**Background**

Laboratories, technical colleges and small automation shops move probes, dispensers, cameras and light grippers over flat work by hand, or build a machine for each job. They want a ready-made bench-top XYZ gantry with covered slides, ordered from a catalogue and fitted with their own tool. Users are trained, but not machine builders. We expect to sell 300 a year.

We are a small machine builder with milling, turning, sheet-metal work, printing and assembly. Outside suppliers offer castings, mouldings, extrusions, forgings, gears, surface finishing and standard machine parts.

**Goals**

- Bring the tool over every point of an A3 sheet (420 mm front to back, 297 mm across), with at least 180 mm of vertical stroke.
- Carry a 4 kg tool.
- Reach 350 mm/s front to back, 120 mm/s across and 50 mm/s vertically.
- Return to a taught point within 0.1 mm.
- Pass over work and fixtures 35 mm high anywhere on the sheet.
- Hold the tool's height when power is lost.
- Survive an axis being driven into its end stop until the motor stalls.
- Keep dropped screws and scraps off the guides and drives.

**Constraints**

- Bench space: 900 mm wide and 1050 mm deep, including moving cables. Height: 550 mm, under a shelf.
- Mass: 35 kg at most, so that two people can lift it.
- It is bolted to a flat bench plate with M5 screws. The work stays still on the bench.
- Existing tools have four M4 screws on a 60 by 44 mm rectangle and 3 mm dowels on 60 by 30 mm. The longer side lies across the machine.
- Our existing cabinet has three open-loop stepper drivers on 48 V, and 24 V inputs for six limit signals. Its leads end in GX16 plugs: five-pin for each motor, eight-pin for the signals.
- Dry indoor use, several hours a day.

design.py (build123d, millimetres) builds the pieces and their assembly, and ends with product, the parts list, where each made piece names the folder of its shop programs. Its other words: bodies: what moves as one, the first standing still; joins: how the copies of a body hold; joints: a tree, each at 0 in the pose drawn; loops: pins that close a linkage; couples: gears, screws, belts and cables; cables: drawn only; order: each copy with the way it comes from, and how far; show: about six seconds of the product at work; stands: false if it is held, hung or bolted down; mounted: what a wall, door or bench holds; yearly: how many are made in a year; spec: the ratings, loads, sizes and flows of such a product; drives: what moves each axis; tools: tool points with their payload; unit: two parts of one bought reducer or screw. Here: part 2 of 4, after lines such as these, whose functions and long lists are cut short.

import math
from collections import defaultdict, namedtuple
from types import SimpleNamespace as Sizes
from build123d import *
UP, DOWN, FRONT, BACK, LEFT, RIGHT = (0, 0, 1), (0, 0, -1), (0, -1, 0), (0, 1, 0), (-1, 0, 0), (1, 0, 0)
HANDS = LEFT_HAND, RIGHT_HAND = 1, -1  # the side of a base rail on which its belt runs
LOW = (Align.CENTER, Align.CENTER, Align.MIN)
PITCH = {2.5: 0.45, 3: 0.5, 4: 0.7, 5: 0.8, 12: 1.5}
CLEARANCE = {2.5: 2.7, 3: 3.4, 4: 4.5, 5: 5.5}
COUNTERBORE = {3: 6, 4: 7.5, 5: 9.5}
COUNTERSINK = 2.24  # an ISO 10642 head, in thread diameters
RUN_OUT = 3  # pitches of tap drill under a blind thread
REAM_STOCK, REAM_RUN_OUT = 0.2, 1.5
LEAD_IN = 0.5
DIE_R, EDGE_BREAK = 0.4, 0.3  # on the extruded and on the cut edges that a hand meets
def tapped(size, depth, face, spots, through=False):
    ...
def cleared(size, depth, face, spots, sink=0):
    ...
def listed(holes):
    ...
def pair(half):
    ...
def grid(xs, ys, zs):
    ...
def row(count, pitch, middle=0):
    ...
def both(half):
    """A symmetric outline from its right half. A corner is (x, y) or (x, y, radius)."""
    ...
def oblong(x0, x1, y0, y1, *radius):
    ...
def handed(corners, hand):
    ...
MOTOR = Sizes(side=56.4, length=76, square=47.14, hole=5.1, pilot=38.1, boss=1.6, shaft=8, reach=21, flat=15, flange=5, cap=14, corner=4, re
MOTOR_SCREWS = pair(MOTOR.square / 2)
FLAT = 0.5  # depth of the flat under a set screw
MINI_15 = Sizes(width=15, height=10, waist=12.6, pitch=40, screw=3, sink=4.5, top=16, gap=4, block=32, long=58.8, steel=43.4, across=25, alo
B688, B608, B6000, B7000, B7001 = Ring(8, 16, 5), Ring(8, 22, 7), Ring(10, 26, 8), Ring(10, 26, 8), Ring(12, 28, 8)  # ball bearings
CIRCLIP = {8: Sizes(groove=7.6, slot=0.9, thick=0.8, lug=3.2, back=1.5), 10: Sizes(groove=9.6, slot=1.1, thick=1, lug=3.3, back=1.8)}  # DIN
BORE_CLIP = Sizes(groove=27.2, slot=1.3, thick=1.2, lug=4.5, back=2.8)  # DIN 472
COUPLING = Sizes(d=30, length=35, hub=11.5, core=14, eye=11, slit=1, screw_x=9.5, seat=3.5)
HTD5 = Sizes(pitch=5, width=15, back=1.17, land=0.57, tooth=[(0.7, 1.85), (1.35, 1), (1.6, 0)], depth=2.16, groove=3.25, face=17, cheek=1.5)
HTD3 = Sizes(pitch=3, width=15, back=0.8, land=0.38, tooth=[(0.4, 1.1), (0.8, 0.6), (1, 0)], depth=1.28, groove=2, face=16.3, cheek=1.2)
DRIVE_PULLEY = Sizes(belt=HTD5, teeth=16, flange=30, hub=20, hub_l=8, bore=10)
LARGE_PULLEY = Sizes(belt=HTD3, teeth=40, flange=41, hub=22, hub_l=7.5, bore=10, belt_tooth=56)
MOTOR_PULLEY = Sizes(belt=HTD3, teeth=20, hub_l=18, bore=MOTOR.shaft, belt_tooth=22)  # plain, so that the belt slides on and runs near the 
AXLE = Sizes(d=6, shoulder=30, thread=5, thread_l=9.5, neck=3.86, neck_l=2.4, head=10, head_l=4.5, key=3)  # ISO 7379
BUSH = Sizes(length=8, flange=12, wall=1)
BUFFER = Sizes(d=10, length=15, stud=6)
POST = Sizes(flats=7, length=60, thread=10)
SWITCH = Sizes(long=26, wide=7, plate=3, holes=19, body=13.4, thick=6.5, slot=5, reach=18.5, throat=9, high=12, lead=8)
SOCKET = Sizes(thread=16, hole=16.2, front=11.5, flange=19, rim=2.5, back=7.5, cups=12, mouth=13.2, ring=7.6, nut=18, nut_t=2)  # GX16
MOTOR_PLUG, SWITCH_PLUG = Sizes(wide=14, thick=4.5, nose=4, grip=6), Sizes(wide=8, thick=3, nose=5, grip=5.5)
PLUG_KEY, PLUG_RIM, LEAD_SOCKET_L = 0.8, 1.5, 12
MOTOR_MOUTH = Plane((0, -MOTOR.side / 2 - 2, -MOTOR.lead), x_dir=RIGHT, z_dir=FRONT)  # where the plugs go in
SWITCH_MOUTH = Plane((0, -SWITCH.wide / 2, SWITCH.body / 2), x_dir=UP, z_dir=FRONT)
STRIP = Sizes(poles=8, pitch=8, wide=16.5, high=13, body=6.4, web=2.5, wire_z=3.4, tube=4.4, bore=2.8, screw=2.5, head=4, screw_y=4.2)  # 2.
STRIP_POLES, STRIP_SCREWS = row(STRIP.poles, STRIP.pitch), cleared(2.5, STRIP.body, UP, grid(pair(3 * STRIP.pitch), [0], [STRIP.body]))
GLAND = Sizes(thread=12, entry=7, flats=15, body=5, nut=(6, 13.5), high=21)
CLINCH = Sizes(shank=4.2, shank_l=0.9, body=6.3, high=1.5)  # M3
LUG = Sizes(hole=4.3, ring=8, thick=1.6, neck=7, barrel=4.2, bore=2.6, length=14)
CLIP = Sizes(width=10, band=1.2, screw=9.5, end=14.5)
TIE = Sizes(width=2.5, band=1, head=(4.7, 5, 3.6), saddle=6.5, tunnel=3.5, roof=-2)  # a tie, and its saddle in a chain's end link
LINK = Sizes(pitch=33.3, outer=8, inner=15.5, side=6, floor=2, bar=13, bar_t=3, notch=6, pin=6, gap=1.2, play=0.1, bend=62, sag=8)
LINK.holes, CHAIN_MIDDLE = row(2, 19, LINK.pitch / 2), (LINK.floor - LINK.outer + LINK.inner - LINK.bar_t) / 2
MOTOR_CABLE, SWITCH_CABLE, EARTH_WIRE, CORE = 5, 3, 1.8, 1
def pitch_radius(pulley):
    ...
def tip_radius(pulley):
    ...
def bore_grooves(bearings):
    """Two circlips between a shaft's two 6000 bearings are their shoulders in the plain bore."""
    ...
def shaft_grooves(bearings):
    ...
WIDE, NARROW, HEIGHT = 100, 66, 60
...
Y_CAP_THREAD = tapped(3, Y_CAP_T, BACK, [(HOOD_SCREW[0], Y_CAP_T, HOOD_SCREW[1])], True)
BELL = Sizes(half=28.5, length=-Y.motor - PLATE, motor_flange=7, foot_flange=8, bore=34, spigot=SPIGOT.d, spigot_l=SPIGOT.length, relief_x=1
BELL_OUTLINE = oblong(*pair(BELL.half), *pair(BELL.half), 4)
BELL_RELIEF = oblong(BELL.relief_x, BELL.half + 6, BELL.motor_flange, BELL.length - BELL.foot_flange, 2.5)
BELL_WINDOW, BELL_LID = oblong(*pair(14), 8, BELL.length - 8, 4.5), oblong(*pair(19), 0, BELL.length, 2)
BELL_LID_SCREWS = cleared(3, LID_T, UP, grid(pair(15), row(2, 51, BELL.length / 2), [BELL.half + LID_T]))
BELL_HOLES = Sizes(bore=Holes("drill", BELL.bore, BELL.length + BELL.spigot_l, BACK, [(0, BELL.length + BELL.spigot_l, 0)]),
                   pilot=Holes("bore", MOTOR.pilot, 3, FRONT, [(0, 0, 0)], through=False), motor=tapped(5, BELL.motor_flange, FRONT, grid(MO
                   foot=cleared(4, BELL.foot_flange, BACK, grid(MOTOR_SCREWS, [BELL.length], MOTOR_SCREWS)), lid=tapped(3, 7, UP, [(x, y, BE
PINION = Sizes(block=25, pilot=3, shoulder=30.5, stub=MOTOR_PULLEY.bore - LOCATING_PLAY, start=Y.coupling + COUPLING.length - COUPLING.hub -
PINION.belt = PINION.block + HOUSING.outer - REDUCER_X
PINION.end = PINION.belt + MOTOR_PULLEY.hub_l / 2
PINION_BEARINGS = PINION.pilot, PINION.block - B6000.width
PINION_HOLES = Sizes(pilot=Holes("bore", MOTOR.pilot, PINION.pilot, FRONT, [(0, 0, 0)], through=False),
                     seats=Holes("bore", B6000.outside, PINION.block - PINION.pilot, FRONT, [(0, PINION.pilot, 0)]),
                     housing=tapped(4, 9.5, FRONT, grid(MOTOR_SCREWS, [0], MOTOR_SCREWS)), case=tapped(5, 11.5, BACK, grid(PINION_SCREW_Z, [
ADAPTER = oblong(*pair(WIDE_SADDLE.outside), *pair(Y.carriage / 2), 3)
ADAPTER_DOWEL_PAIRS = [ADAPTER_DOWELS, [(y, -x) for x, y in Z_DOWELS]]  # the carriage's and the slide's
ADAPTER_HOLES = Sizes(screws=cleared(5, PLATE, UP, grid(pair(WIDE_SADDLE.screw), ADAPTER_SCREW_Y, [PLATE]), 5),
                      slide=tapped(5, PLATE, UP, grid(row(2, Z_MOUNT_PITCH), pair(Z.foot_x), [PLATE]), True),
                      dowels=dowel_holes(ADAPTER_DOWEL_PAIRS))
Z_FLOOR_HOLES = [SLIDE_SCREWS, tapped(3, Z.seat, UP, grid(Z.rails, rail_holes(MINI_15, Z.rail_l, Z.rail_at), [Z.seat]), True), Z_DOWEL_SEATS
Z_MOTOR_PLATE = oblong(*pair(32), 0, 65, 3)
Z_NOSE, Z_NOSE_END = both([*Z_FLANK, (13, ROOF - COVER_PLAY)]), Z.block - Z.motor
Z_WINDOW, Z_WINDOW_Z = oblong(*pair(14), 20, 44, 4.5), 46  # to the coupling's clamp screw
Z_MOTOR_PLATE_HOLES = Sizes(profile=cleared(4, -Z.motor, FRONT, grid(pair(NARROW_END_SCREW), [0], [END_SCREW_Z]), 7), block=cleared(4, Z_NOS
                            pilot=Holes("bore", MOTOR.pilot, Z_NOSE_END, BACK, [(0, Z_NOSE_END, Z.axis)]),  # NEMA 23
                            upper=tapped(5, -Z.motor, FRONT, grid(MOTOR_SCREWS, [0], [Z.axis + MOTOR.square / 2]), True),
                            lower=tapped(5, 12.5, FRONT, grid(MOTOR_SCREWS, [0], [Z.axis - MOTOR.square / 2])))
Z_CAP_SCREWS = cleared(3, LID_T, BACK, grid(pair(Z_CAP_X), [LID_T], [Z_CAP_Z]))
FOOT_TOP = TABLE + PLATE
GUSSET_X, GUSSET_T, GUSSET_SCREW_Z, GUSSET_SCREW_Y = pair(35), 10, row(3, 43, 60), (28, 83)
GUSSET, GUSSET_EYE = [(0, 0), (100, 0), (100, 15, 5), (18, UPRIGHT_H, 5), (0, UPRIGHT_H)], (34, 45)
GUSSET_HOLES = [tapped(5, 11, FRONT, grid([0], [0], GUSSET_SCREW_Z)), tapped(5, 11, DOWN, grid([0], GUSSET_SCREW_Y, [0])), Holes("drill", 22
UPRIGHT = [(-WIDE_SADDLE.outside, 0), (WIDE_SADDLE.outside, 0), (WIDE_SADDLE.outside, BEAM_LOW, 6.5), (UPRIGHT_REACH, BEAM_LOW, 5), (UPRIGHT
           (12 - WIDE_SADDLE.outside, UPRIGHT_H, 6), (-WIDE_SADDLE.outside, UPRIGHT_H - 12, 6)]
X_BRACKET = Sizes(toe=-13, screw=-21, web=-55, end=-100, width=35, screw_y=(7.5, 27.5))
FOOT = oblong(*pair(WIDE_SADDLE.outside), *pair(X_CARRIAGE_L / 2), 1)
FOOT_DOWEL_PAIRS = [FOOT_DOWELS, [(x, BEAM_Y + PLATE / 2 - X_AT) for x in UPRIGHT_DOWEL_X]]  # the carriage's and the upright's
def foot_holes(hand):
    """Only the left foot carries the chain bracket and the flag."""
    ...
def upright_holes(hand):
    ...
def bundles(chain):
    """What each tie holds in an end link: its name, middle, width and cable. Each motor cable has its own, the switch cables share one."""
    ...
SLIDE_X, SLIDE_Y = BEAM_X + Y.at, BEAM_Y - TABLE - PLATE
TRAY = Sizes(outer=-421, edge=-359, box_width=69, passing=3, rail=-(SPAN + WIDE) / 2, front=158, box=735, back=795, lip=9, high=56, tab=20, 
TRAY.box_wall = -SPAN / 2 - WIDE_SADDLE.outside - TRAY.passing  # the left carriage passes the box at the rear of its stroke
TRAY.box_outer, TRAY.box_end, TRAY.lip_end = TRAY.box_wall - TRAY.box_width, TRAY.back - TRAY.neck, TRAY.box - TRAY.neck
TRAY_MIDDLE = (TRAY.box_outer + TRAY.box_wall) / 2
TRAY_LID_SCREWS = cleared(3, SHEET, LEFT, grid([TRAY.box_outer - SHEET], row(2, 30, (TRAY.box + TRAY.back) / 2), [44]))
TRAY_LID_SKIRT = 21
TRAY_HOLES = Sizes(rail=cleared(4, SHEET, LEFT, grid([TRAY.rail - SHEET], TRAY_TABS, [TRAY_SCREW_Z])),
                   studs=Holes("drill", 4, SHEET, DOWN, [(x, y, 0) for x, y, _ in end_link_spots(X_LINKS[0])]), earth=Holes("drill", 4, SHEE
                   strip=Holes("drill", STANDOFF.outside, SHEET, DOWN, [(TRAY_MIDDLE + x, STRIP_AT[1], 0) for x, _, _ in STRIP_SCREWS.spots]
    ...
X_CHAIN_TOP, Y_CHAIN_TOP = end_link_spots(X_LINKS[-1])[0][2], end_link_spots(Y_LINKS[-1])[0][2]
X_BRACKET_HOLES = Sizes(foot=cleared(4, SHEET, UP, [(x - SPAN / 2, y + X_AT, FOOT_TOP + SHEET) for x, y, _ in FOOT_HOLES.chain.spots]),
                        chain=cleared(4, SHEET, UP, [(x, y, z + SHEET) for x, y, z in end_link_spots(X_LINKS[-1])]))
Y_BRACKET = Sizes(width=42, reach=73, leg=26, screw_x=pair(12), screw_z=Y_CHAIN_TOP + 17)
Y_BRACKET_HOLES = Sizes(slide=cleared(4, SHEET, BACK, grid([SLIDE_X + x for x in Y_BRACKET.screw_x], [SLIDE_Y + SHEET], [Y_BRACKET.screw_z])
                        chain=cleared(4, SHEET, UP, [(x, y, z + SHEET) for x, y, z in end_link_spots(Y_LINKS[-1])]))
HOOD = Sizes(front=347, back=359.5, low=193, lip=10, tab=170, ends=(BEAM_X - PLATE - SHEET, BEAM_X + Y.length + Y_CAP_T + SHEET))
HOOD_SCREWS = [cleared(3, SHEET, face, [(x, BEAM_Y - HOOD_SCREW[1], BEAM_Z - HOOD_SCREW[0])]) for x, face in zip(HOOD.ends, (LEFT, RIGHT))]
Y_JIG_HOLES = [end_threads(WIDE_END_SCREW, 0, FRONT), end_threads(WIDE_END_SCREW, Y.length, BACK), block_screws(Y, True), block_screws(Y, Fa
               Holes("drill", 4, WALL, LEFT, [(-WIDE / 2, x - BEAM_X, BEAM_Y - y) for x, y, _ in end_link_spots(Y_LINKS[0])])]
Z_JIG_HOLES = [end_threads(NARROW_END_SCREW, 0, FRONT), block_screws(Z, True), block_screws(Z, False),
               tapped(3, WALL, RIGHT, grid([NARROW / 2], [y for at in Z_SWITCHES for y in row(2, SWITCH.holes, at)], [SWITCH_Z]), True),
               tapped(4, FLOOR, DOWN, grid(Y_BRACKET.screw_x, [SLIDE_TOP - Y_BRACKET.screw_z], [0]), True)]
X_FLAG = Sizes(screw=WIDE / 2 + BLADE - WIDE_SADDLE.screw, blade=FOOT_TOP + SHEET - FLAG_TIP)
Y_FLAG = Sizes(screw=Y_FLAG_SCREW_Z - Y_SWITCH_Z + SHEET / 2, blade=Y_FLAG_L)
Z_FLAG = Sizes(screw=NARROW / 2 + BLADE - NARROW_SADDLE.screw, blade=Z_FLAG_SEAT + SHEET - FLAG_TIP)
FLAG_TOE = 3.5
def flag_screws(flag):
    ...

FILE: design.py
# ---------------------------------------------------------------- features
def sketch(corners, plane=Plane.XY):
    with BuildSketch(plane) as outline:
        Polygon(*[c[:2] for c in corners], align=None)
        for x, y, *radius in corners:
            if radius:
                fillet(outline.vertices().sort_by_distance((x, y, 0))[0], radius[0])
    return outline.sketch


def across(y):
    return Plane.XZ.offset(-y)


def angle_section(x, y, along, up):
    """A sheet bent square, with its outer corner at x, y and legs of these signed lengths."""
    a, b = math.copysign(SHEET, along), math.copysign(SHEET, up)
    corners = [(x, y, BEND_R + SHEET), (x + along, y), (x + along, y + b), (x + a, y + b, BEND_R), (x + a, y + up), (x, y + up)]
    return corners if a * b > 0 else corners[::-1]


def cut_edges(sheet):
    """The outline of a bent sheet on both of its sides: where a face no wider than the sheet is thick meets a wide one."""
    edges = [edge for face in sheet.faces() if 2 * face.area / face.outer_wire().length < SHEET for edge in face.edges()]
    return [edge for edge in edges if edges.count(edge) == 1]


def lead_in(mouth, face, d):
    """Chamfers the far end of a through bore."""
    with Locations(Plane(mouth, z_dir=-Vector(face))):
        Cone(d / 2 + LEAD_IN, d / 2, LEAD_IN, align=LOW, mode=Mode.SUBTRACT)


def drill(holes):
    """Cuts rows of holes in the part that is being built."""
    for h in listed(holes):
        with Locations(*[Location(Plane(spot, z_dir=-Vector(h.face))) for spot in h.spots]):
            d = CLEARANCE[h.size] if h.kind in ("clear", "sink") else h.size
            Cylinder(d / 2, h.depth, align=LOW, mode=Mode.SUBTRACT)
            if h.sink:
                Cylinder(COUNTERBORE[h.size] / 2, h.sink, align=LOW, mode=Mode.SUBTRACT)
            if h.kind == "sink":
                Cone(COUNTERSINK * h.size / 2, d / 2, (COUNTERSINK * h.size - d) / 2, align=LOW, mode=Mode.SUBTRACT)
            if h.kind in ("bore", "ream"):
                Cone(d / 2 + LEAD_IN, d / 2, LEAD_IN, align=LOW, mode=Mode.SUBTRACT)
            if h.kind == "tap" and not h.through:
                Cylinder((d - PITCH[d]) / 2, h.depth + RUN_OUT * PITCH[d], align=LOW, mode=Mode.SUBTRACT)
            if h.kind == "ream" and not h.through:
                Cylinder((d - REAM_STOCK) / 2, h.depth + REAM_RUN_OUT, align=LOW, mode=Mode.SUBTRACT)


# ---------------------------------------------------------------- made pieces
def make_x_profile():
    with BuildPart() as profile:
        extrude(sketch(WIDE_PROFILE, Plane.XZ), X_LENGTH / 2, both=True)
        extrude(sketch(X_RAIL_SEAT, Plane.XZ), X_LENGTH / 2, both=True, mode=Mode.SUBTRACT)
        extrude(sketch(BELT_RELIEF, Plane.XY.offset(BELT_RELIEF_Z)), PAD_TOP - BELT_RELIEF_Z, dir=UP, mode=Mode.SUBTRACT)
        drill([X_RAIL_THREADS, BENCH_HOLES, *X_WALL_HOLES, *X_END_THREADS])
    return profile.part


def make_y_profile():
    with BuildPart() as profile:
        extrude(sketch(WIDE_PROFILE, Plane.XZ), Y.length, dir=BACK)
        for seat in Y.seats:
            extrude(sketch(seat, Plane.XZ), Y.length, dir=BACK, mode=Mode.SUBTRACT)
        for x, y, width, depth in BEAM_SLOTS:
            with BuildSketch(Plane((x, y, FLOOR))):
                SlotCenterToCenter(2 * BEAM_PLAY, width, rotation=90)
            extrude(amount=-depth, mode=Mode.SUBTRACT)
        drill(Y_FLOOR_HOLES + Y_JIG_HOLES)
    return profile.part


def make_z_profile():
    with BuildPart() as profile:
        extrude(sketch(NARROW_PROFILE, Plane.XZ), Z.length, dir=BACK)
        for seat in Z.seats:
            extrude(sketch(seat, Plane.XZ), Z.length, dir=BACK, mode=Mode.SUBTRACT)
        drill(Z_FLOOR_HOLES + Z_JIG_HOLES)
    return profile.part


def slab(corners, thick, holes):
    """A piece of one outline across its module, with its holes."""
    with BuildPart() as piece:
        extrude(sketch(corners, Plane.XZ), thick, dir=BACK)
        drill(holes)
    return piece.part


def cover(section, length, holes):
    """Sawn a little short of the end plates. With the carriage at the other end, it lifts over one of them and slides out."""
    with BuildPart() as piece:
        extrude(sketch(section, across(COVER_PLAY)), length - 2 * COVER_PLAY, dir=BACK)
        chamfer(piece.edges().filter_by(Plane.XZ), EDGE_BREAK)
        drill(holes)
    return piece.part


def make_x_cover():
    return cover(WIDE_COVER, X_LENGTH, X_COVER_SCREWS)


def make_y_cover():
    return cover(WIDE_COVER, Y.length, Y_COVER_SCREWS)


def make_z_cover():
    return cover(NARROW_COVER, Z.length, Z_COVER_SCREWS)


def make_left_front_plate():
    return slab(WIDE_END, END_T, front_plate_holes(LEFT_HAND))


def make_right_front_plate():
    return slab(WIDE_END, END_T, front_plate_holes(RIGHT_HAND))


def rear_plate(hand):
    with BuildPart() as plate:
        extrude(sketch(REAR_PLATE, Plane.XZ), END_T, dir=BACK)
        extrude(sketch(handed(BELT_WINDOW, hand), Plane.XZ), END_T, dir=BACK, mode=Mode.SUBTRACT)
        drill(rear_plate_holes(hand))
    return plate.part


def make_left_rear_plate():
    return rear_plate(LEFT_HAND)


def make_right_rear_plate():
    return rear_plate(RIGHT_HAND)


def make_cover_block():
    return slab(COVER_BLOCK, COVER_BLOCK_T, COVER_BLOCK_HOLES)


def make_idler_fork():
    with BuildPart() as fork:
        extrude(sketch(FORK_OUTLINE, Plane.XY.offset(FORK.low)), FORK.top - FORK.low, dir=UP)
        drill(FORK_HOLES)
    return fork.part


def make_pulley_housing():
    with BuildPart() as housing:
        extrude(sketch(HOUSING_OUTLINE, across(HOUSING.front)), HOUSING.back - HOUSING.front, dir=BACK)
        extrude(sketch(HOUSING_ROOM, across(HOUSING.front)), HOUSING.back - HOUSING.front, dir=BACK, mode=Mode.SUBTRACT)
        drill(HOUSING_HOLES)
        lead_in((HOUSING.inner, 0, 0), RIGHT, B6000.outside)
        with BuildSketch(*[Plane.YZ.offset(x) for x in bore_grooves(DRIVE_BEARINGS)]):  # DIN 472
            Circle(BORE_CLIP.groove / 2)
        extrude(amount=BORE_CLIP.slot, mode=Mode.SUBTRACT)
    return housing.part


def make_pulley_lid():
    return slab(PULLEY_LID, LID_T, PULLEY_LID_SCREWS)


def make_pinion_block():
    with BuildPart() as block:
        extrude(sketch(BELL_OUTLINE, Plane.XZ), PINION.block, dir=BACK)
        drill(PINION_HOLES)
        lead_in((0, PINION.block, 0), BACK, B6000.outside)
        with BuildSketch(*[across(y) for y in bore_grooves(PINION_BEARINGS)]):  # DIN 472
            Circle(BORE_CLIP.groove / 2)
        extrude(amount=-BORE_CLIP.slot, mode=Mode.SUBTRACT)
    return block.part


def make_reduction_case():
    depth = HOUSING.outer - CASE.outer
    with BuildPart() as case:
        mouth = Plane.YZ.offset(CASE.outer)
        extrude(sketch(CASE_OUTLINE, mouth), depth, dir=RIGHT)
        extrude(sketch(BELT_ROOM, mouth), depth - CASE.wall, dir=RIGHT, mode=Mode.SUBTRACT)
        extrude(sketch(SOCKET_ROOM, mouth), depth - CASE.panel, dir=RIGHT, mode=Mode.SUBTRACT)
        with BuildSketch(Plane.YZ.offset(HOUSING.outer)):
            for y, z, width in PINION_SLOTS:
                with Locations((y, z)):
                    SlotCenterToCenter(2 * CASE.slide, width, rotation=90)
        extrude(amount=-CASE.wall, mode=Mode.SUBTRACT)
        drill(CASE_HOLES)
    return case.part


def make_case_lid():
    with BuildPart() as lid:
        extrude(sketch(CASE_OUTLINE, Plane.YZ.offset(CASE.outer)), LID_T, dir=LEFT)
        drill(CASE_LID_SCREWS)
    return lid.part


def circlip_groove(z):
    with BuildSketch(Plane.XY.offset(z)) as groove:  # DIN 471
        Circle(SHAFT_D)
        Circle(CIRCLIP[SHAFT_D].groove / 2, mode=Mode.SUBTRACT)
    return groove.sketch


def drive_shaft(start, flats):
    with BuildPart() as shaft:
        with Locations((0, 0, start)):
            Cylinder(SHAFT_D / 2, SHAFT_END - start, align=LOW)
        chamfer(shaft.edges().filter_by(GeomType.CIRCLE), LEAD_IN)
        for z in shaft_grooves(DRIVE_BEARINGS):
            extrude(circlip_groove(z), CIRCLIP[SHAFT_D].slot, mode=Mode.SUBTRACT)
        with Locations(*[(0, SHAFT_D - FLAT, z) for z in flats]):
            Box(SHAFT_D, SHAFT_D, FLAT_L, mode=Mode.SUBTRACT)
    return shaft.part


def make_pinion_shaft():
    with BuildPart() as shaft:
        with Locations((0, 0, PINION.start)):
            Cylinder(SHAFT_D / 2, PINION.shoulder - PINION.start, align=LOW)
        chamfer(shaft.edges().filter_by(GeomType.CIRCLE), LEAD_IN)
        Cylinder(PINION.stub / 2, PINION.end, align=LOW)
        chamfer(shaft.edges().sort_by(Axis.Z)[-1], LEAD_IN)
        for z in shaft_grooves(PINION_BEARINGS):
            extrude(circlip_groove(z), CIRCLIP[SHAFT_D].slot, mode=Mode.SUBTRACT)
        with Locations((0, MOTOR_PULLEY.bore - FLAT, PINION.belt)):
            Box(MOTOR_PULLEY.bore, MOTOR_PULLEY.bore, FLAT_L, mode=Mode.SUBTRACT)
    return shaft.part


def make_left_drive_shaft():
    return drive_shaft(LEFT_SHAFT_START, LEFT_SHAFT_FLATS)


def make_right_drive_shaft():
    return drive_shaft(RIGHT_SHAFT_START, RIGHT_SHAFT_FLATS)


def make_cross_shaft():
    with BuildPart() as shaft:
        Cylinder(CROSS_SHAFT.seat / 2, CROSS_SHAFT.length)
        chamfer(shaft.edges().filter_by(GeomType.CIRCLE), LEAD_IN)
        Cylinder(CROSS_SHAFT.d / 2, CROSS_SHAFT.length - 2 * CROSS_SHAFT.seat_l)
    return shaft.part


def tooth_groove():
    """The room for an HTD 5M tooth, about the axis of its round."""
    with BuildPart() as groove:
        with BuildSketch():
            SlotOverall(CLAMP.groove_l, CLAMP.groove)
            split(bisect_by=Plane.XZ)
        revolve(axis=Axis.X, revolution_arc=180)
        with BuildSketch():
            SlotOverall(CLAMP.groove_l, CLAMP.groove)
        extrude(amount=CLAMP.groove_depth)
    return groove.part


def make_x_carriage():
    groove = tooth_groove()
    with BuildPart() as carriage:
        extrude(sketch(saddle_section(WIDE_SADDLE, X_CARRIAGE_LOW), Plane.XZ), X_CARRIAGE_L / 2, both=True)
        for bed in (X_GUIDE_BED, BELT_CHANNEL):
            extrude(sketch(bed, Plane.XZ), X_CARRIAGE_L / 2, both=True, mode=Mode.SUBTRACT)
        extrude(sketch(TAIL_ROOM, Plane.XY.offset(TAIL_ROOM_Z)), BELT_LAND - TAIL_ROOM_Z, dir=UP, mode=Mode.SUBTRACT)
        with Locations(*[(BELT_X, y, BELT_LAND - CLAMP.groove_depth + CLAMP.groove / 2) for at in CLAMP_Y for y in row(CLAMP_TEETH, HTD5.pitch, at)]):
            add(groove, mode=Mode.SUBTRACT)
        drill(X_CARRIAGE_HOLES)
    return carriage.part


def make_belt_clamp():
    with BuildPart() as clamp:
        extrude(sketch(CLAMP_OUTLINE), CLAMP.thick, dir=UP)
        extrude(sketch(CLAMP_BED, Plane.XZ), CLAMP.length / 2, both=True, mode=Mode.SUBTRACT)
        drill(CLAMP_SCREWS)
    return clamp.part


def dowelled_plate(corners, dowel_pairs, holes):
    with BuildPart() as plate:
        extrude(sketch(corners), PLATE, dir=UP)
        with BuildSketch(*dowel_slots(dowel_pairs)):
            SlotOverall(DOWEL_SLOT.length, DOWEL_SLOT.width)
        extrude(amount=PLATE, mode=Mode.SUBTRACT)
        chamfer(plate.edges(Select.LAST).filter_by(Plane.XY), LEAD_IN)
        drill(holes)
    return plate.part


def foot(hand):
    return dowelled_plate(FOOT, FOOT_DOWEL_PAIRS, foot_holes(hand))


def make_left_foot():
    return foot(LEFT_HAND)


def make_right_foot():
    return foot(RIGHT_HAND)


def make_left_upright():
    return slab(handed(UPRIGHT, LEFT_HAND), PLATE, upright_holes(LEFT_HAND))


def make_right_upright():
    return slab(handed(UPRIGHT, RIGHT_HAND), PLATE, upright_holes(RIGHT_HAND))


def make_gusset():
    with BuildPart() as gusset:
        extrude(sketch(GUSSET, Plane.YZ), GUSSET_T / 2, both=True)
        drill(GUSSET_HOLES)
    return gusset.part


def fixed_block(axis):
    with BuildPart() as block:
        with BuildSketch(Plane.XZ):
            with Locations((0, axis.axis)):
                Circle(SPIGOT.d / 2)
        extrude(amount=SPIGOT.length)
        chamfer(block.edges().sort_by(Axis.Y)[0], LEAD_IN)
        extrude(sketch(axis.outline, Plane.XZ), SPIGOT.length, dir=FRONT, mode=Mode.INTERSECT)
        extrude(sketch(axis.outline, Plane.XZ), BLOCK_T, dir=BACK)
        if axis is Y:
            extrude(sketch(Y_SWITCH_STEP), HEIGHT, dir=UP, mode=Mode.SUBTRACT)
        drill(block_holes(axis, True))
    return block.part


def make_y_fixed_block():
    return fixed_block(Y)


def make_y_floating_block():
    with BuildPart() as block:
        extrude(sketch(Y.outline, Plane.XZ), Y.tail_t, dir=BACK)
        extrude(sketch(Y.step), HEIGHT, dir=UP, mode=Mode.SUBTRACT)
        drill(block_holes(Y, False))
    return block.part


def make_z_fixed_block():
    return fixed_block(Z)


def make_z_floating_block():
    with BuildPart() as block:
        extrude(sketch(Z.outline, Plane.XZ), Z_TOE.length, dir=FRONT)
        extrude(sketch(Z_TOES, Plane.XZ), Z_TOE.length, dir=FRONT, mode=Mode.INTERSECT)
        extrude(sketch(Z.outline, Plane.XZ), Z.tail_t, dir=BACK)
        extrude(sketch(Z.step), HEIGHT, dir=UP, mode=Mode.SUBTRACT)
        drill(block_holes(Z, False))
    return block.part


def make_retainer():
    with BuildPart() as retainer:
        extrude(sketch(RETAINER), RETAINER_T, dir=UP)
        drill(RETAINER_HOLES)
    return retainer.part


def collar(axis):
    with BuildPart() as ring:
        Cylinder(axis.collar / 2, RETAINER_T, align=LOW)
        Hole(axis.fixed.bore / 2)
    return ring.part


def make_y_collar():
    return collar(Y)


def make_z_collar():
    return collar(Z)


def make_y_carriage():
    with BuildPart() as carriage:
        extrude(sketch(saddle_section(WIDE_SADDLE, Y.seat + MINI_15.top), Plane.XZ), Y.carriage / 2, both=True)
        drill(Y_CARRIAGE_HOLES)
    return carriage.part


def make_z_carriage():
    with BuildPart() as carriage:
        extrude(sketch(saddle_section(NARROW_SADDLE, Z_CARRIAGE_LOW), Plane.XZ), Z.carriage / 2, both=True)
        extrude(sketch(Z_GUIDE_BED, Plane.XZ), Z.carriage / 2, both=True, mode=Mode.SUBTRACT)
        extrude(sketch(oblong(*pair(Z_RIB.half), Z.axis, Z_RIB.top), Plane.XZ), Z.carriage / 2, both=True)
        extrude(sketch(Z_FLAG_NOTCH, Plane.XY.offset(Z_FLAG_SEAT)), TABLE - Z_FLAG_SEAT, dir=UP, mode=Mode.SUBTRACT)
        drill(Z_CARRIAGE_HOLES)
    return carriage.part


def make_y_motor_plate():
    with BuildPart() as plate:
        extrude(sketch(WIDE_END, Plane.XZ), PLATE, dir=BACK)
        drill(Y_MOTOR_PLATE_HOLES)
        lead_in((0, PLATE, Y.axis), BACK, MOTOR.pilot)
    return plate.part


def make_y_end_plate():
    return slab(WIDE_END, Y_CAP_T, [Y_CAP_SCREWS, Y_CAP_THREAD])


def make_coupling_housing():
    with BuildPart() as housing:
        extrude(sketch(BELL_OUTLINE, Plane.XZ), BELL.length, dir=BACK)
        with BuildSketch(across(BELL.length)):
            Circle(BELL.spigot / 2)
        extrude(amount=-BELL.spigot_l)
        chamfer(housing.edges().group_by(Axis.Y)[-1], LEAD_IN)
        for hand in HANDS:  # room for the heads of the foot flange's screws
            for way in (UP, DOWN):
                extrude(sketch(handed(BELL_RELIEF, hand), Plane.XY.offset(way[2] * BELL.relief_z)), BELL.half, dir=way, mode=Mode.SUBTRACT)
        extrude(sketch(BELL_WINDOW), BELL.half, dir=UP, mode=Mode.SUBTRACT)  # to the coupling's clamp screws
        drill(BELL_HOLES)
    return housing.part

def make_housing_lid():
    with BuildPart() as lid:
        extrude(sketch(BELL_LID, Plane.XY.offset(BELL.half)), LID_T, dir=UP)
        drill(BELL_LID_SCREWS)
    return lid.part


def make_adapter():
    return dowelled_plate(ADAPTER, ADAPTER_DOWEL_PAIRS, ADAPTER_HOLES)


def make_z_motor_plate():
    with BuildPart() as plate:
        extrude(sketch(Z_MOTOR_PLATE, Plane.XZ), -Z.motor, dir=BACK)
        extrude(sketch(Z_NOSE, Plane.XZ), Z_NOSE_END, dir=BACK)
        extrude(sketch(Z_WINDOW, Plane.XY.offset(Z_WINDOW_Z)), HEIGHT - Z_WINDOW_Z, dir=UP, mode=Mode.SUBTRACT)
        drill(Z_MOTOR_PLATE_HOLES)
        lead_in((0, 0, Z.axis), FRONT, MOTOR.pilot)
    return plate.part


def make_z_end_cap():
    return slab(NARROW_END, LID_T, Z_CAP_SCREWS)


def make_chain_tray():
    with BuildPart() as tray:
        floor = TRAY.edge - TRAY.outer
        extrude(sketch(angle_section(TRAY.outer, 0, floor, TRAY.lip), across(TRAY.front)), TRAY.lip_end - TRAY.front, dir=BACK)
        extrude(sketch(oblong(TRAY.outer + TRAY.neck, TRAY.edge, 0, SHEET), across(TRAY.lip_end)), TRAY.neck, dir=BACK)  # a relief parts the lip's bend from the box's
        extrude(sketch(angle_section(TRAY.box_outer, 0, TRAY.edge - TRAY.box_outer, TRAY.high), across(TRAY.box)), TRAY.box_end - TRAY.box, dir=BACK)  # the box's side walls
        extrude(sketch(angle_section(TRAY.box_wall, 0, -floor, TRAY.high), across(TRAY.box + TRAY.neck)), TRAY.box_end - TRAY.box - TRAY.neck, dir=BACK)
        front_wall = angle_section(TRAY.box_wall, TRAY.box, SHEET + TRAY.gap - TRAY.box_width, 2 * TRAY.neck)  # folded from the inner one
        extrude(sketch(front_wall, Plane.XY.offset(TRAY.neck)), TRAY.high - TRAY.neck, dir=UP)
        socket_panel = angle_section(TRAY.back, 0, -2 * TRAY.neck, TRAY.high)
        extrude(sketch(socket_panel, Plane.YZ.offset(TRAY_MIDDLE)), TRAY.box_wall - TRAY_MIDDLE - TRAY.neck, both=True)
        for y in TRAY_TABS:
            extrude(sketch(angle_section(TRAY.rail, 0, -floor / 2, TRAY.tab_h), across(y)), TRAY.tab / 2, both=True)
        fillet(cut_edges(tray.part), EDGE_BREAK)
        drill(TRAY_HOLES)
    return tray.part


def make_tray_lid():
    with BuildPart() as lid:
        section = angle_section(TRAY.box_outer - SHEET, TRAY.high + SHEET + BEND_R, TRAY.box_width + SHEET, -TRAY_LID_SKIRT)
        extrude(sketch(section, across(TRAY.box)), TRAY.back - TRAY.box, dir=BACK)
        drill(TRAY_LID_SCREWS)
    return lid.part


def make_x_chain_bracket():
    web, rise, front = X_BRACKET.web - SPAN / 2, (X_CHAIN_TOP + SHEET - FOOT_TOP) / 2, across(X_AT - X_CARRIAGE_L / 2)
    with BuildPart() as bracket:
        extrude(sketch(angle_section(web - SHEET, FOOT_TOP, X_BRACKET.toe - X_BRACKET.web + SHEET, rise), front), X_BRACKET.width, dir=BACK)
        extrude(sketch(angle_section(web, X_CHAIN_TOP + SHEET, X_BRACKET.end - X_BRACKET.web, -rise), front), X_BRACKET.width, dir=BACK)
        drill(X_BRACKET_HOLES)
    return bracket.part


def make_y_chain_bracket():
    with BuildPart() as bracket:
        extrude(sketch(angle_section(SLIDE_Y, Y_CHAIN_TOP, Y_BRACKET.reach, Y_BRACKET.leg), Plane.YZ.offset(SLIDE_X)), Y_BRACKET.width / 2, both=True)
        drill(Y_BRACKET_HOLES)
    return bracket.part


def make_beam_hood():
    left, right = HOOD.ends
    with BuildPart() as hood:
        roof = angle_section(HOOD.back, HOOD.low, HOOD.front - HOOD.back, HOOD.lip)  # the turned-up edge stiffens it
        extrude(sketch(roof, Plane.YZ.offset((left + right) / 2)), (right - left) / 2 - TRAY.neck, both=True)
        for x, inward in ((left, 2 * TRAY.neck), (right, -2 * TRAY.neck)):
            tab = angle_section(x, HOOD.low + SHEET, inward, HOOD.tab - HOOD.low - SHEET)
            extrude(sketch(tab, across(HOOD.front)), HOOD.back - TRAY.neck - HOOD.front, dir=BACK)
        drill(HOOD_SCREWS)
    return hood.part


def flag(sizes):
    with BuildPart() as angle:
        extrude(sketch(angle_section(0, 0, sizes.screw + FLAG_TOE, sizes.blade), Plane.XZ), FLAG_W / 2, both=True)
        drill(flag_screws(sizes))
    return angle.part


def make_x_flag():
    return flag(X_FLAG)


def make_y_flag():
    return flag(Y_FLAG)


def make_z_flag():
    with BuildPart() as angle:
        add(flag(Z_FLAG))
        notch = oblong(-FLAG_W / 2, FLAG_W / 2 - TONGUE.width, Z_FLAG.blade - TONGUE.length, Z_FLAG.blade)
        extrude(sketch(notch, Plane.YZ), SHEET, dir=RIGHT, mode=Mode.SUBTRACT)
    return angle.part


# ---------------------------------------------------------------- bought pieces
CAP_HEAD, CAP_KEY, SMALL_KEY, NUT_SIZES = {2.5: 4.5, 3: 5.5, 4: 7, 5: 8.5}, {2.5: 2, 3: 2.5, 4: 3, 5: 4}, {3: 2, 4: 2.5, 5: 3}, {4: (7, 3.2)}


def hexagon(flats, z=0):
    with BuildSketch(Plane.XY.offset(z)) as outline:
        RegularPolygon(flats / 2, 6, major_radius=False)
    return outline.sketch


def socket_screw(d, length, head, key, depth):
    """head: its half section, from the shank up to the top face."""
    with BuildPart() as screw:
        revolve(sketch([(0, -length), (0.38 * d, -length), (d / 2, 0.12 * d - length), *head, (0, head[-1][1])], Plane.XZ), Axis.Z)
        extrude(hexagon(key, head[-1][1]), -depth, mode=Mode.SUBTRACT)
    return screw.part


def make_cap_screw(d, length):
    r = CAP_HEAD[d] / 2
    return socket_screw(d, length, [(d / 2, 0), (r, 0), (r, 0.9 * d), (r - 0.1 * d, d)], CAP_KEY[d], 0.55 * d)


def make_button_screw(d, length):
    return socket_screw(d, length, [(d / 2, 0), (0.95 * d, 0), (0.95 * d, 0.1 * d), (0.72 * d, 0.42 * d, 0.8 * d), (0.4 * d, 0.55 * d)], SMALL_KEY[d], 0.35 * d)


def make_sunk_screw(d, length):
    r = COUNTERSINK * d / 2
    return socket_screw(d, length, [(d / 2, d / 2 - r), (r, 0)], SMALL_KEY[d], 0.44 * d)


def make_idler_pin():
    """A shoulder screw, from the end of its shoulder."""
    steps = [(AXLE.thread, -AXLE.neck_l), (AXLE.neck, -AXLE.neck_l), (AXLE.neck, 0), (AXLE.d - 0.4, 0), (AXLE.d, 0.2), (AXLE.d, AXLE.shoulder), (AXLE.head, AXLE.shoulder),
             (AXLE.head, AXLE.shoulder + AXLE.head_l)]
    return socket_screw(AXLE.thread, AXLE.thread_l, [(d / 2, z) for d, z in steps], AXLE.key, 0.8 * AXLE.key)


def make_idler_bush():
    """From the face of the flange that seats on the bearing."""
    with BuildPart() as bush:
        Cylinder(BUSH.flange / 2, BUSH.wall, align=LOW)
        with Locations((0, 0, BUSH.wall - BUSH.length)):
            Cylinder(B688.bore / 2, BUSH.length, align=LOW)
        chamfer(bush.edges().sort_by(Axis.Z)[0], 0.3)
        Hole(AXLE.d / 2)
        lead_in((0, 0, BUSH.wall), UP, AXLE.d)
    return bush.part


def make_set_screw(length):
    return socket_screw(4, length, [(2, 0)], 2, 1.5)


def make_nut(d, flats, high):
    with BuildPart() as nut:
        extrude(hexagon(flats), high)
        Hole(d / 2)
    return nut.part


def make_clinch_nut():
    with BuildPart() as nut:
        Cylinder(CLINCH.body / 2, CLINCH.high, align=LOW)
        Cylinder(CLINCH.shank / 2, 2 * CLINCH.shank_l)
        Hole(1.5)
    return nut.part


def make_ring(bore, outside, high):
    with BuildPart() as ring:
        Cylinder(outside / 2, high, align=LOW)
        Hole(bore / 2)
    return ring.part


def make_pin(d, length):
    with BuildPart() as pin:
        Cylinder(d / 2, length, align=LOW)
        chamfer(pin.edges().filter_by(GeomType.CIRCLE), 0.1 * d)
    return pin.part


def make_stud(length):
    with BuildPart() as stud:
        Cylinder(2, length, align=LOW)
        chamfer(stud.edges().sort_by(Axis.Z)[-1], LEAD_IN)
    return stud.part


def race(bearing):
    return round(bearing.bore + 0.32 * (bearing.outside - bearing.bore), 1)


def make_inner_ring(bearing):
    return make_ring(bearing.bore, race(bearing), bearing.width)


def make_outer_ring(bearing):
    with BuildPart() as ring:
        Cylinder(bearing.outside / 2, bearing.width, align=LOW)
        with Locations((0, 0, 0), (0, 0, bearing.width)):  # the seals lie below the faces
            Cylinder(0.42 * bearing.outside, 0.6, mode=Mode.SUBTRACT)
        Hole(race(bearing) / 2 + 0.05)
    return ring.part


def make_circlip(d):
    clip = CIRCLIP[d]
    r = clip.groove / 2
    with BuildPart() as ring:
        with BuildSketch():
            with Locations((0, 0.2 * clip.back)):
                Circle(r + 0.8 * clip.back)
            Rectangle(0.85 * d, r + clip.lug, align=(Align.CENTER, Align.MAX))
            Circle(r + clip.lug, mode=Mode.INTERSECT)
            Circle(r, mode=Mode.SUBTRACT)
            Rectangle(0.24 * d, 2 * d, align=(Align.CENTER, Align.MAX), mode=Mode.SUBTRACT)
            with Locations(*[(x, -r - 0.4 * clip.lug) for x in pair(0.27 * d)]):
                Circle(0.07 * d, mode=Mode.SUBTRACT)
        extrude(amount=clip.thick)
    return ring.part


def make_bore_circlip():
    r = BORE_CLIP.groove / 2
    with BuildPart() as ring:
        with BuildSketch():
            Circle(r)
            with Locations((0, -0.2 * BORE_CLIP.back)):
                Circle(r - 0.8 * BORE_CLIP.back, mode=Mode.SUBTRACT)
            Polygon(*sector(r, 270, 40), align=None, mode=Mode.SUBTRACT)
            with PolarLocations(r - 0.55 * BORE_CLIP.lug, 2, start_angle=250, angular_range=80):
                Circle(0.45 * BORE_CLIP.lug)
                Circle(1, mode=Mode.SUBTRACT)
        extrude(amount=BORE_CLIP.thick)
    return ring.part


def plug_section(plug, mouth=Plane.XY):
    """A rib beside the middle keys it."""
    with BuildSketch(mouth) as section:
        Rectangle(plug.wide, plug.thick)
        with Locations((plug.wide / 4, plug.thick / 2)):
            Rectangle(2 * PLUG_KEY, 2 * PLUG_KEY)
    return section.sketch


def make_plug(plug):  # its contacts and latch aren't drawn
    with BuildPart() as housing:
        Box(plug.wide + 2 * PLUG_RIM, plug.thick + 2 * PLUG_RIM, plug.grip, align=LOW)
        extrude(plug_section(plug), -plug.nose)
    return housing.part


def make_lead_socket():
    with BuildPart() as housing:
        with Locations((0, 0, -LEAD_SOCKET_L)):
            Box(SWITCH_PLUG.wide + 2 * PLUG_RIM, SWITCH_PLUG.thick + 2 * PLUG_RIM, LEAD_SOCKET_L, align=LOW)
        extrude(plug_section(SWITCH_PLUG), -SWITCH_PLUG.nose, mode=Mode.SUBTRACT)
    return housing.part


def make_motor():
    with BuildPart() as motor:
        for top, low, inset in ((0, -MOTOR.flange, 0), (-MOTOR.flange, MOTOR.cap - MOTOR.length, 0.3), (MOTOR.cap - MOTOR.length, -MOTOR.length, 0)):  # flange, stator, cap
            with BuildSketch(Plane.XY.offset(low)) as body:
                Rectangle(MOTOR.side - 2 * inset, MOTOR.side - 2 * inset)
                fillet(body.vertices(), MOTOR.corner)
                if top:
                    with PolarLocations(MOTOR.square / math.sqrt(2) + 10, 4, start_angle=45):
                        SlotCenterToCenter(20, 2 * MOTOR.relief, mode=Mode.SUBTRACT)
            extrude(amount=top - low)
        Cylinder(MOTOR.pilot / 2 - LOCATING_PLAY, MOTOR.boss, align=LOW)
        with Locations((0, -MOTOR.side / 2, -MOTOR.lead)):  # the socket
            Box(MOTOR_PLUG.wide + 2 * PLUG_RIM, MOTOR_PLUG.nose, MOTOR_PLUG.thick + 2 * PLUG_RIM)
        extrude(plug_section(MOTOR_PLUG, MOTOR_MOUTH), -MOTOR_PLUG.nose, mode=Mode.SUBTRACT)
        with GridLocations(MOTOR.square, MOTOR.square, 2, 2):
            Hole(MOTOR.hole / 2, MOTOR.flange)
        Hole(MOTOR.shaft / 2 + 0.05, MOTOR.flange)
    return motor.part


def make_motor_shaft():
    with BuildPart() as shaft:
        with Locations((0, 0, 0.2 - MOTOR.flange)):
            Cylinder(MOTOR.shaft / 2, MOTOR.reach + MOTOR.flange - 0.2, align=LOW)
        chamfer(shaft.edges().sort_by(Axis.Z)[-1], 0.4)
        with Locations((0, MOTOR.shaft - FLAT, MOTOR.reach - MOTOR.flat)):
            Box(MOTOR.shaft, MOTOR.shaft, MOTOR.flat, align=LOW, mode=Mode.SUBTRACT)
    return shaft.part


def sector(radius, middle, wide):
    return [(0, 0)] + [(2 * radius * math.cos(math.radians(middle + a)), 2 * radius * math.sin(math.radians(middle + a))) for a in pair(wide / 2)]


def make_coupling_hub(bore):
    with BuildPart() as hub:
        Cylinder(COUPLING.d / 2, COUPLING.hub, align=LOW)
        with BuildSketch(Plane.XY.offset(COUPLING.hub)):
            for middle in (60, 180, 300):
                Polygon(*sector(COUPLING.d / 2, middle, 30), align=None)
            Circle(COUPLING.d / 2, mode=Mode.INTERSECT)
            Circle(COUPLING.core / 2, mode=Mode.SUBTRACT)
        extrude(amount=COUPLING.length - 2 * COUPLING.hub - 1)
        Hole(bore / 2)
        Box(COUPLING.d, COUPLING.slit, COUPLING.hub, align=(Align.MIN, Align.CENTER, Align.MIN), mode=Mode.SUBTRACT)
        mouth = [(COUPLING.screw_x, COUPLING.d / 2, COUPLING.hub / 2)]
        drill([cleared(4, COUPLING.d / 2, BACK, mouth, COUPLING.d / 2 - COUPLING.seat), tapped(4, COUPLING.d, BACK, mouth, True)])
    return hub.part


def make_coupling_spider():
    with BuildPart() as spider:
        with BuildSketch(Plane.XY.offset(COUPLING.hub)):
            Circle(COUPLING.core / 2 - 0.2)
            for middle in range(30, 360, 60):
                Polygon(*sector(COUPLING.d / 2, middle, 30), align=None)
            Circle(COUPLING.d / 2 - 0.2, mode=Mode.INTERSECT)
            Circle(COUPLING.eye / 2, mode=Mode.SUBTRACT)
        extrude(amount=COUPLING.length - 2 * COUPLING.hub)
    return spider.part


def rail_section(guide, play=0):
    w, waist, h = guide.width / 2 + play, guide.waist / 2 + play, guide.height
    return both([(w, 0), (w, 0.45 * h), (waist, 0.58 * h), (waist, 0.68 * h), (w, 0.8 * h), (w, 0.95 * h + play), (w - 0.05 * h, h + play)])


def rail_screws(guide, length):
    return cleared(guide.screw, guide.height, UP, grid([0], rail_holes(guide, length), [guide.height]), guide.sink)


def make_guide_rail(guide, length):
    with BuildPart() as rail:
        extrude(sketch(rail_section(guide), Plane.XZ), length / 2, both=True)
        drill(rail_screws(guide, length))
    return rail.part


def guide_threads(guide):
    return tapped(guide.screw, guide.thread, UP, grid(row(2, guide.across), row(2, guide.along), [guide.top]), True)


def make_guide_block(guide):
    with BuildPart() as block:
        with Locations((0, 0, guide.gap)):
            Box(guide.block, guide.steel, guide.top - guide.gap, align=LOW)
            Box(guide.block - 1, guide.long, guide.top - guide.gap - 0.6, align=LOW)  # ball returns and wipers
        extrude(sketch(rail_section(guide, 0.03), Plane.XZ), guide.long / 2, both=True, mode=Mode.SUBTRACT)
        drill(guide_threads(guide))
    return block.part


def shoulder(axis):
    return axis.block + BLOCK_T + BEARING_PROUD + RETAINER_T


def thread_length(axis):
    return axis.length - axis.tail_t + axis.relief - shoulder(axis)


def make_ball_screw(axis):
    """From the shoulder that seats on the fixed bearings' collar."""
    stub, tail, clip = axis.motor + axis.coupling + COUPLING.length - COUPLING.hub - shoulder(axis), thread_length(axis), CIRCLIP[axis.floating.bore]
    with BuildPart() as screw:
        for d, low, high in ((axis.stub, stub, -JOURNAL_L), (axis.fixed.bore, -JOURNAL_L, 0), (axis.d, 0, tail), (axis.floating.bore, tail, tail + axis.floating.width + axis.tail_end)):
            with Locations((0, 0, low)):
                Cylinder(d / 2, high - low, align=LOW)
        rims = screw.edges().filter_by(GeomType.CIRCLE).sort_by(Axis.Z)
        chamfer([rims[0], rims[-1]], LEAD_IN)
        with BuildSketch(Plane.XY.offset(tail + axis.floating.width)):
            Circle(axis.d)
            Circle(clip.groove / 2, mode=Mode.SUBTRACT)
        extrude(amount=clip.slot, mode=Mode.SUBTRACT)
    return screw.part


def make_ball_nut(axis):
    """From the face of the flange that seats on the carriage."""
    with BuildPart() as nut:
        Cylinder(axis.flange / 2, NUT_FLANGE_T, align=LOW)
        Box(axis.flange, axis.flats, NUT_FLANGE_T, align=LOW, mode=Mode.INTERSECT)
        with Locations(*[Rot(0, 0, a) * Pos(axis.circle / 2, 0, 0) for a in (0, 45, 135, 180, 225, 315)]):
            Hole(CLEARANCE[axis.nut_screw] / 2)
        with Locations((0, 0, NUT_FLANGE_T - axis.nut_l)):
            Cylinder(axis.nut / 2 - 0.01, axis.nut_l - NUT_FLANGE_T, align=LOW)  # g6
        chamfer(nut.edges().sort_by(Axis.Z)[0], 0.8)
        Hole(axis.d / 2 + 0.05)
    return nut.part


def lock_nut_corner(axis):
    return 0.62 * axis.lock_nut


def lock_screw_hole(axis):
    return tapped(4, lock_nut_corner(axis) - axis.fixed.bore / 2 + 1, BACK, [(0, lock_nut_corner(axis), LOCK_NUT_T / 2)], True)


def make_lock_nut(axis):
    with BuildPart() as nut:
        Box(axis.lock_nut, axis.lock_nut, LOCK_NUT_T, rotation=(0, 0, 45), align=LOW)
        Cylinder(lock_nut_corner(axis), LOCK_NUT_T, align=LOW, mode=Mode.INTERSECT)
        Hole(axis.fixed.bore / 2)
        drill(lock_screw_hole(axis))
    return nut.part


def tooth_ring(pulley, z, phase):
    """The first groove lies at the angle phase."""
    tip = tip_radius(pulley)
    with BuildSketch(Plane.XY.offset(z)) as teeth:
        Circle(tip)
        with PolarLocations(tip, pulley.teeth, start_angle=phase):
            SlotOverall(2 * pulley.belt.depth, pulley.belt.groove, mode=Mode.SUBTRACT)
    return teeth.sketch


def toothed_rim(pulley, z, phase):
    """The flanges and the teeth between them, from z up."""
    belt = pulley.belt
    with BuildPart() as rim:
        extrude(tooth_ring(pulley, z + belt.cheek, phase), belt.face, dir=UP)
        with Locations((0, 0, z), (0, 0, z + belt.cheek + belt.face)):
            Cylinder(pulley.flange / 2, belt.cheek, align=LOW)
    return rim.part


def set_screw_holes(pulley):
    """The first screw bears on the shaft's flat, the second a quarter turn on."""
    r = tip_radius(pulley) if pulley is MOTOR_PULLEY else pulley.hub / 2
    return [tapped(4, r - 3, BACK, [(0, r, pulley.hub_l / 2)], True), tapped(4, r - 3, RIGHT, [(r, 0, pulley.hub_l / 2)], True)]


def make_pulley(pulley, phase):
    with BuildPart() as wheel:
        Cylinder(pulley.hub / 2, pulley.hub_l, align=LOW)
        add(toothed_rim(pulley, pulley.hub_l, phase))
        Hole(pulley.bore / 2)
        drill(set_screw_holes(pulley))
    return wheel.part


def make_motor_pulley():
    with BuildPart() as wheel:
        extrude(tooth_ring(MOTOR_PULLEY, 0, reducer_phase(MOTOR_PULLEY, MOTOR_RISE)), MOTOR_PULLEY.hub_l, dir=UP)
        Hole(MOTOR_PULLEY.bore / 2)
        drill(set_screw_holes(MOTOR_PULLEY))
    return wheel.part


def make_idler():
    with BuildPart() as idler:
        add(toothed_rim(DRIVE_PULLEY, -IDLER_W / 2, 180 / DRIVE_PULLEY.teeth))
        Hole(B688.outside / 2 - 1)
        with Locations(*grid([0], [0], pair(IDLER_W / 2))):
            Cylinder(B688.outside / 2 - 0.005, 2 * B688.width, mode=Mode.SUBTRACT)  # press seats
    return idler.part


def belt_point(first, second, centres, s, out):
    """The point s along a belt, clockwise from the top of its first pulley, and out from the pitch line."""
    r1, r2 = pitch_radius(first), pitch_radius(second)
    lean = math.asin((r1 - r2) / centres)
    run, turn = centres * math.cos(lean), math.pi / 2 - lean
    for x0, r0, x, r, wrap in ((0, r1, centres, r2, math.pi - 2 * lean), (centres, r2, 0, r1, math.pi + 2 * lean)):
        if s < run:
            return x0 + (r0 + out) * math.cos(turn) + s * math.sin(turn), (r0 + out) * math.sin(turn) - s * math.cos(turn)
        if s < run + r * wrap or x == 0:
            return x + (r + out) * math.cos(turn - (s - run) / r), (r + out) * math.sin(turn - (s - run) / r)
        s, turn = s - run - r * wrap, turn - wrap


def reducer_phase(pulley, centre):
    """The angle, about a pulley of the reduction, at which one of the belt's teeth lies in it."""
    x, y = belt_point(LARGE_PULLEY, MOTOR_PULLEY, MOTOR_RISE, (pulley.belt_tooth + 0.5) * HTD3.pitch, 0)
    return math.degrees(math.atan2(y, x - centre))


def make_belt(first, second, centres, teeth):
    belt = first.belt
    flanks = [(-u, depth) for u, depth in reversed(belt.tooth)] + belt.tooth
    r1, r2 = pitch_radius(first) + belt.back, pitch_radius(second) + belt.back
    lean = math.asin((r1 - r2) / centres)
    (x1, y1), (x2, y2) = (r1 * math.sin(lean), r1 * math.cos(lean)), (centres + r2 * math.sin(lean), r2 * math.cos(lean))
    inside = [belt_point(first, second, centres, (k + 0.5) * belt.pitch + u, -belt.land - depth) for k in range(teeth) for u, depth in flanks]
    with BuildPart() as band:
        with BuildLine() as back:
            Line((x1, y1), (x2, y2))
            ThreePointArc((x2, y2), (centres + r2, 0), (x2, -y2))
            Line((x2, -y2), (x1, -y1))
            ThreePointArc((x1, -y1), (-r1, 0), (x1, y1))
        extrude(Pos(0, 0, -belt.width / 2) * Face(back.wire(), [Wire.make_polygon(inside)]), belt.width, dir=UP, clean=False)
    return band.part


def make_buffer():
    with BuildPart() as buffer:
        Cylinder(BUFFER.d / 2, BUFFER.length, align=LOW)
        fillet(buffer.edges().sort_by(Axis.Z)[-1], 1.5)
        with Locations((0, 0, -BUFFER.stud)):
            Cylinder(2, BUFFER.stud, align=LOW)
    return buffer.part


POST_THREADS = [tapped(4, POST.thread, DOWN, [(0, 0, 0)]), tapped(4, POST.thread, UP, [(0, 0, POST.length)])]


def make_buffer_post():
    with BuildPart() as post:
        extrude(hexagon(POST.flats), POST.length)
        drill(POST_THREADS)
    return post.part


SWITCH_SCREWS = cleared(3, SWITCH.plate, UP, grid(row(2, SWITCH.holes), [0], [SWITCH.plate]))


def make_wall_switch():
    """Its slot lies along the wall, and opens toward y."""
    with BuildPart() as switch:
        Box(SWITCH.long, SWITCH.wide, SWITCH.plate, align=LOW)
        extrude(sketch(oblong(*pair(SWITCH.thick / 2), -SWITCH.wide / 2, SWITCH.reach)), SWITCH.body, dir=UP)
        with Locations((0, SWITCH.reach, SWITCH.body / 2)):
            Box(SWITCH.long, 2 * SWITCH.throat, SWITCH.slot, mode=Mode.SUBTRACT)
        extrude(plug_section(SWITCH_PLUG, SWITCH_MOUTH), -SWITCH_PLUG.nose, mode=Mode.SUBTRACT)
        drill(SWITCH_SCREWS)
    return switch.part


def make_end_switch():
    """Its slot opens away from its foot."""
    with BuildPart() as switch:
        Box(SWITCH.long, SWITCH.wide, SWITCH.plate, align=LOW)
        Box(SWITCH.body, SWITCH.wide, SWITCH.high, align=LOW)
        with Locations((0, 0, SWITCH.high)):
            Box(SWITCH.slot, SWITCH.long, 2 * SWITCH.throat, mode=Mode.SUBTRACT)
        drill(SWITCH_SCREWS)
    return switch.part


def make_socket(pins):
    with BuildPart() as socket:
        with Locations((0, 0, -SOCKET.back)):
            Cylinder(SOCKET.thread / 2, SOCKET.back + SOCKET.front, align=LOW)
        with Locations((0, 0, -SOCKET.rim)):
            Cylinder(SOCKET.flange / 2, SOCKET.rim, align=LOW)
        with Locations((0, 0, 1)):
            Cylinder(SOCKET.mouth / 2, SOCKET.front, align=LOW, mode=Mode.SUBTRACT)
        with Locations((0, SOCKET.mouth / 2, 1)):  # for the plug's key
            Box(2.2, 1.2, SOCKET.front, align=LOW, mode=Mode.SUBTRACT)
        with BuildSketch(Plane.XY.offset(-SOCKET.cups)):
            with PolarLocations(SOCKET.ring / 2, min(pins, 7)):
                Circle(0.75)
            if pins > 7:
                Circle(0.75)
        extrude(amount=SOCKET.cups + SOCKET.front - 2)
    return socket.part


def make_grommet(sizes):
    """From the sheet's outer face."""
    with BuildPart() as grommet:
        with Locations((0, 0, 0), (0, 0, -SHEET - sizes.lip)):
            Cylinder(sizes.flange / 2, sizes.lip, align=LOW)
        fillet(grommet.edges(), 0.4 * sizes.lip)
        with Locations((0, 0, -SHEET)):
            Cylinder(sizes.hole / 2, SHEET, align=LOW)
        Hole(sizes.bore / 2)
    return grommet.part


def make_terminal_strip():
    towers = grid(STRIP_POLES, pair(STRIP.screw_y), [STRIP.wire_z])
    with BuildPart() as housing:
        Box((STRIP.poles - 1) * STRIP.pitch, 2 * STRIP.web, STRIP.web, align=LOW)
        with Locations(*grid(STRIP_POLES, [0], [0])):
            Box(STRIP.pitch - 1, STRIP.wide, STRIP.body, align=LOW)
        with Locations(*towers):
            Cylinder(STRIP.head / 2 + 1, STRIP.high - STRIP.wire_z, align=LOW)
            Cylinder(STRIP.head / 2 + 0.1, STRIP.high, align=LOW, mode=Mode.SUBTRACT)
        with Locations(*grid(STRIP_POLES, [0], [STRIP.wire_z])):
            Cylinder(STRIP.tube / 2, STRIP.wide, rotation=(90, 0, 0), mode=Mode.SUBTRACT)
        drill(STRIP_SCREWS)
    return housing.part


def make_terminal():  # one pole's brass tube and its two screws as one piece
    neck = STRIP.high - STRIP.wire_z - STRIP.head
    with BuildPart() as terminal:
        Cylinder(STRIP.tube / 2, STRIP.wide - 4, rotation=(90, 0, 0))
        with Locations(*grid([0], pair(STRIP.screw_y), [0])):
            Cylinder(STRIP.screw / 2, neck, align=LOW)
            with Locations((0, 0, neck)):
                Cylinder(STRIP.head / 2, STRIP.screw, align=LOW)
        Cylinder(STRIP.bore / 2, STRIP.wide, rotation=(90, 0, 0), mode=Mode.SUBTRACT)
    return terminal.part


def make_gland():
    with BuildPart() as gland:
        with Locations((0, 0, GLAND.nut[0])):
            Cylinder(0.48 * GLAND.flats, GLAND.high - GLAND.nut[0], align=LOW)
        fillet(gland.edges().sort_by(Axis.Z)[-1], 3)
        for low, high in ((0, GLAND.body), GLAND.nut):
            extrude(hexagon(GLAND.flats, low), high - low)
        Cylinder(GLAND.thread / 2, 2 * GLAND.entry)
        Hole(MOTOR_CABLE / 2)
    return gland.part


def make_cable_tie(bundle):
    *_, width, cable = bundle
    top = CHAIN_MIDDLE + cable / 2
    with BuildPart() as tie:
        extrude(sketch(oblong(*pair(width / 2 + TIE.band), TIE.roof - TIE.band, top + TIE.band, TIE.band), Plane.YZ), TIE.width / 2, both=True)
        with Locations((0, 0, top)):
            Box(*TIE.head, align=LOW)
        extrude(sketch(oblong(*pair(width / 2), TIE.roof, top), Plane.YZ), TIE.width / 2, both=True, mode=Mode.SUBTRACT)
    return tie.part


def make_cable_clip():
    r = SWITCH_CABLE / 2 + CLIP.band
    with BuildPart() as clip:
        with BuildSketch(Plane.XZ):
            Rectangle(CLIP.end, 2 * CLIP.band, align=Align.MIN)
            with Locations((0, r)):
                Circle(r)
                Circle(SWITCH_CABLE / 2, mode=Mode.SUBTRACT)
        extrude(amount=CLIP.width / 2, both=True)
        with Locations((CLIP.screw, 0, 0)):
            Hole(CLEARANCE[4] / 2)
    return clip.part


def make_earth_lug():
    barrel = Plane((0, LUG.neck, LUG.barrel / 2 + 0.1), z_dir=BACK)
    with BuildPart() as lug:
        with BuildSketch():
            Circle(LUG.ring / 2)
            Rectangle(LUG.bore + 0.4, LUG.neck + 1, align=(Align.CENTER, Align.MIN))
            Circle(LUG.hole / 2, mode=Mode.SUBTRACT)
        extrude(amount=LUG.thick)
        with Locations(barrel):
            Cylinder(LUG.barrel / 2, LUG.length - LUG.neck, align=LOW)
            Cylinder(LUG.bore / 2, LUG.length - LUG.neck, align=LOW, mode=Mode.SUBTRACT)
    return lug.part


def make_chain_link(chain, end=False):
    inside, lap = chain.inside, (LINK.side + LINK.play) / 2
    sweep_r = LINK.inner / math.cos(math.radians(LINK.bend / 2)) + 0.5
    with BuildPart() as link:
        with BuildSketch(Plane.XZ.offset(inside / 2)):
            Polygon(*oblong(LINK.gap / 2, LINK.pitch - LINK.gap / 2, -LINK.outer, LINK.inner), align=None)
            with Locations((0, 0), (LINK.pitch, 0)):
                Circle(LINK.outer - LINK.play)
            with Locations((LINK.pitch, 0)):
                Circle((LINK.pin + LINK.play) / 2, mode=Mode.SUBTRACT)
        extrude(amount=LINK.side)
        for x, way, start in ((0, -1, LINK.side - lap), (LINK.pitch, 1, 0)):  # half laps, in which the neighbours swing
            with BuildSketch(Plane.XZ.offset(inside / 2 + start)):
                with Locations((x, 0)):
                    Polygon(*sector(sweep_r, 90 + way * LINK.bend / 2, LINK.bend), align=None)
                    Circle(sweep_r, mode=Mode.INTERSECT)
                    Circle(LINK.outer + LINK.play)
                    if x == 0:
                        Circle(LINK.pin / 2, mode=Mode.SUBTRACT)
            extrude(amount=lap, mode=Mode.SUBTRACT)
        mirror(about=Plane.XZ)
        with Locations((LINK.pitch / 2, 0, -LINK.outer)):
            Box(LINK.pitch - LINK.gap, inside, LINK.floor, align=LOW)
        if end:
            drill(cleared(4, LINK.floor, DOWN, grid(LINK.holes, [0], [-LINK.outer])))
            bed = LINK.floor - LINK.outer
            for _, y, width, cable in bundles(chain):
                with Locations((LINK.pitch / 2, y, bed)):
                    Box(TIE.saddle, width, CHAIN_MIDDLE - cable / 2 - bed, align=LOW)
                    Box(TIE.tunnel, width, TIE.roof - bed, align=LOW, mode=Mode.SUBTRACT)
        else:
            with Locations((LINK.pitch / 2, 0, LINK.inner - LINK.bar_t)):
                Box(LINK.bar, inside, LINK.bar_t, align=LOW)
                with GridLocations(0, inside + 2 * LINK.side, 1, 2):  # a screwdriver unlatches the bar at these notches
                    Box(LINK.notch, LINK.side / 2, LINK.bar_t, align=LOW, mode=Mode.SUBTRACT)
    return link.part


# ---------------------------------------------------------------- putting it together: each copy gets its place, its body and its step of the order
PLACES, BODIES, JOINS = defaultdict(list), defaultdict(list), []
STANDARDS = {"Cap": "ISO4762", "Button": "ISO7380", "Sunk": "ISO10642"}
SIDES = {LEFT_HAND: "Left", RIGHT_HAND: "Right"}
MOTOR_FLANGE = cleared(5, MOTOR.flange, DOWN, grid(MOTOR_SCREWS, MOTOR_SCREWS, [-MOTOR.flange]))
END_LINK_FLOOR = cleared(4, LINK.floor, UP, grid(LINK.holes, [0], [LINK.floor - LINK.outer]))
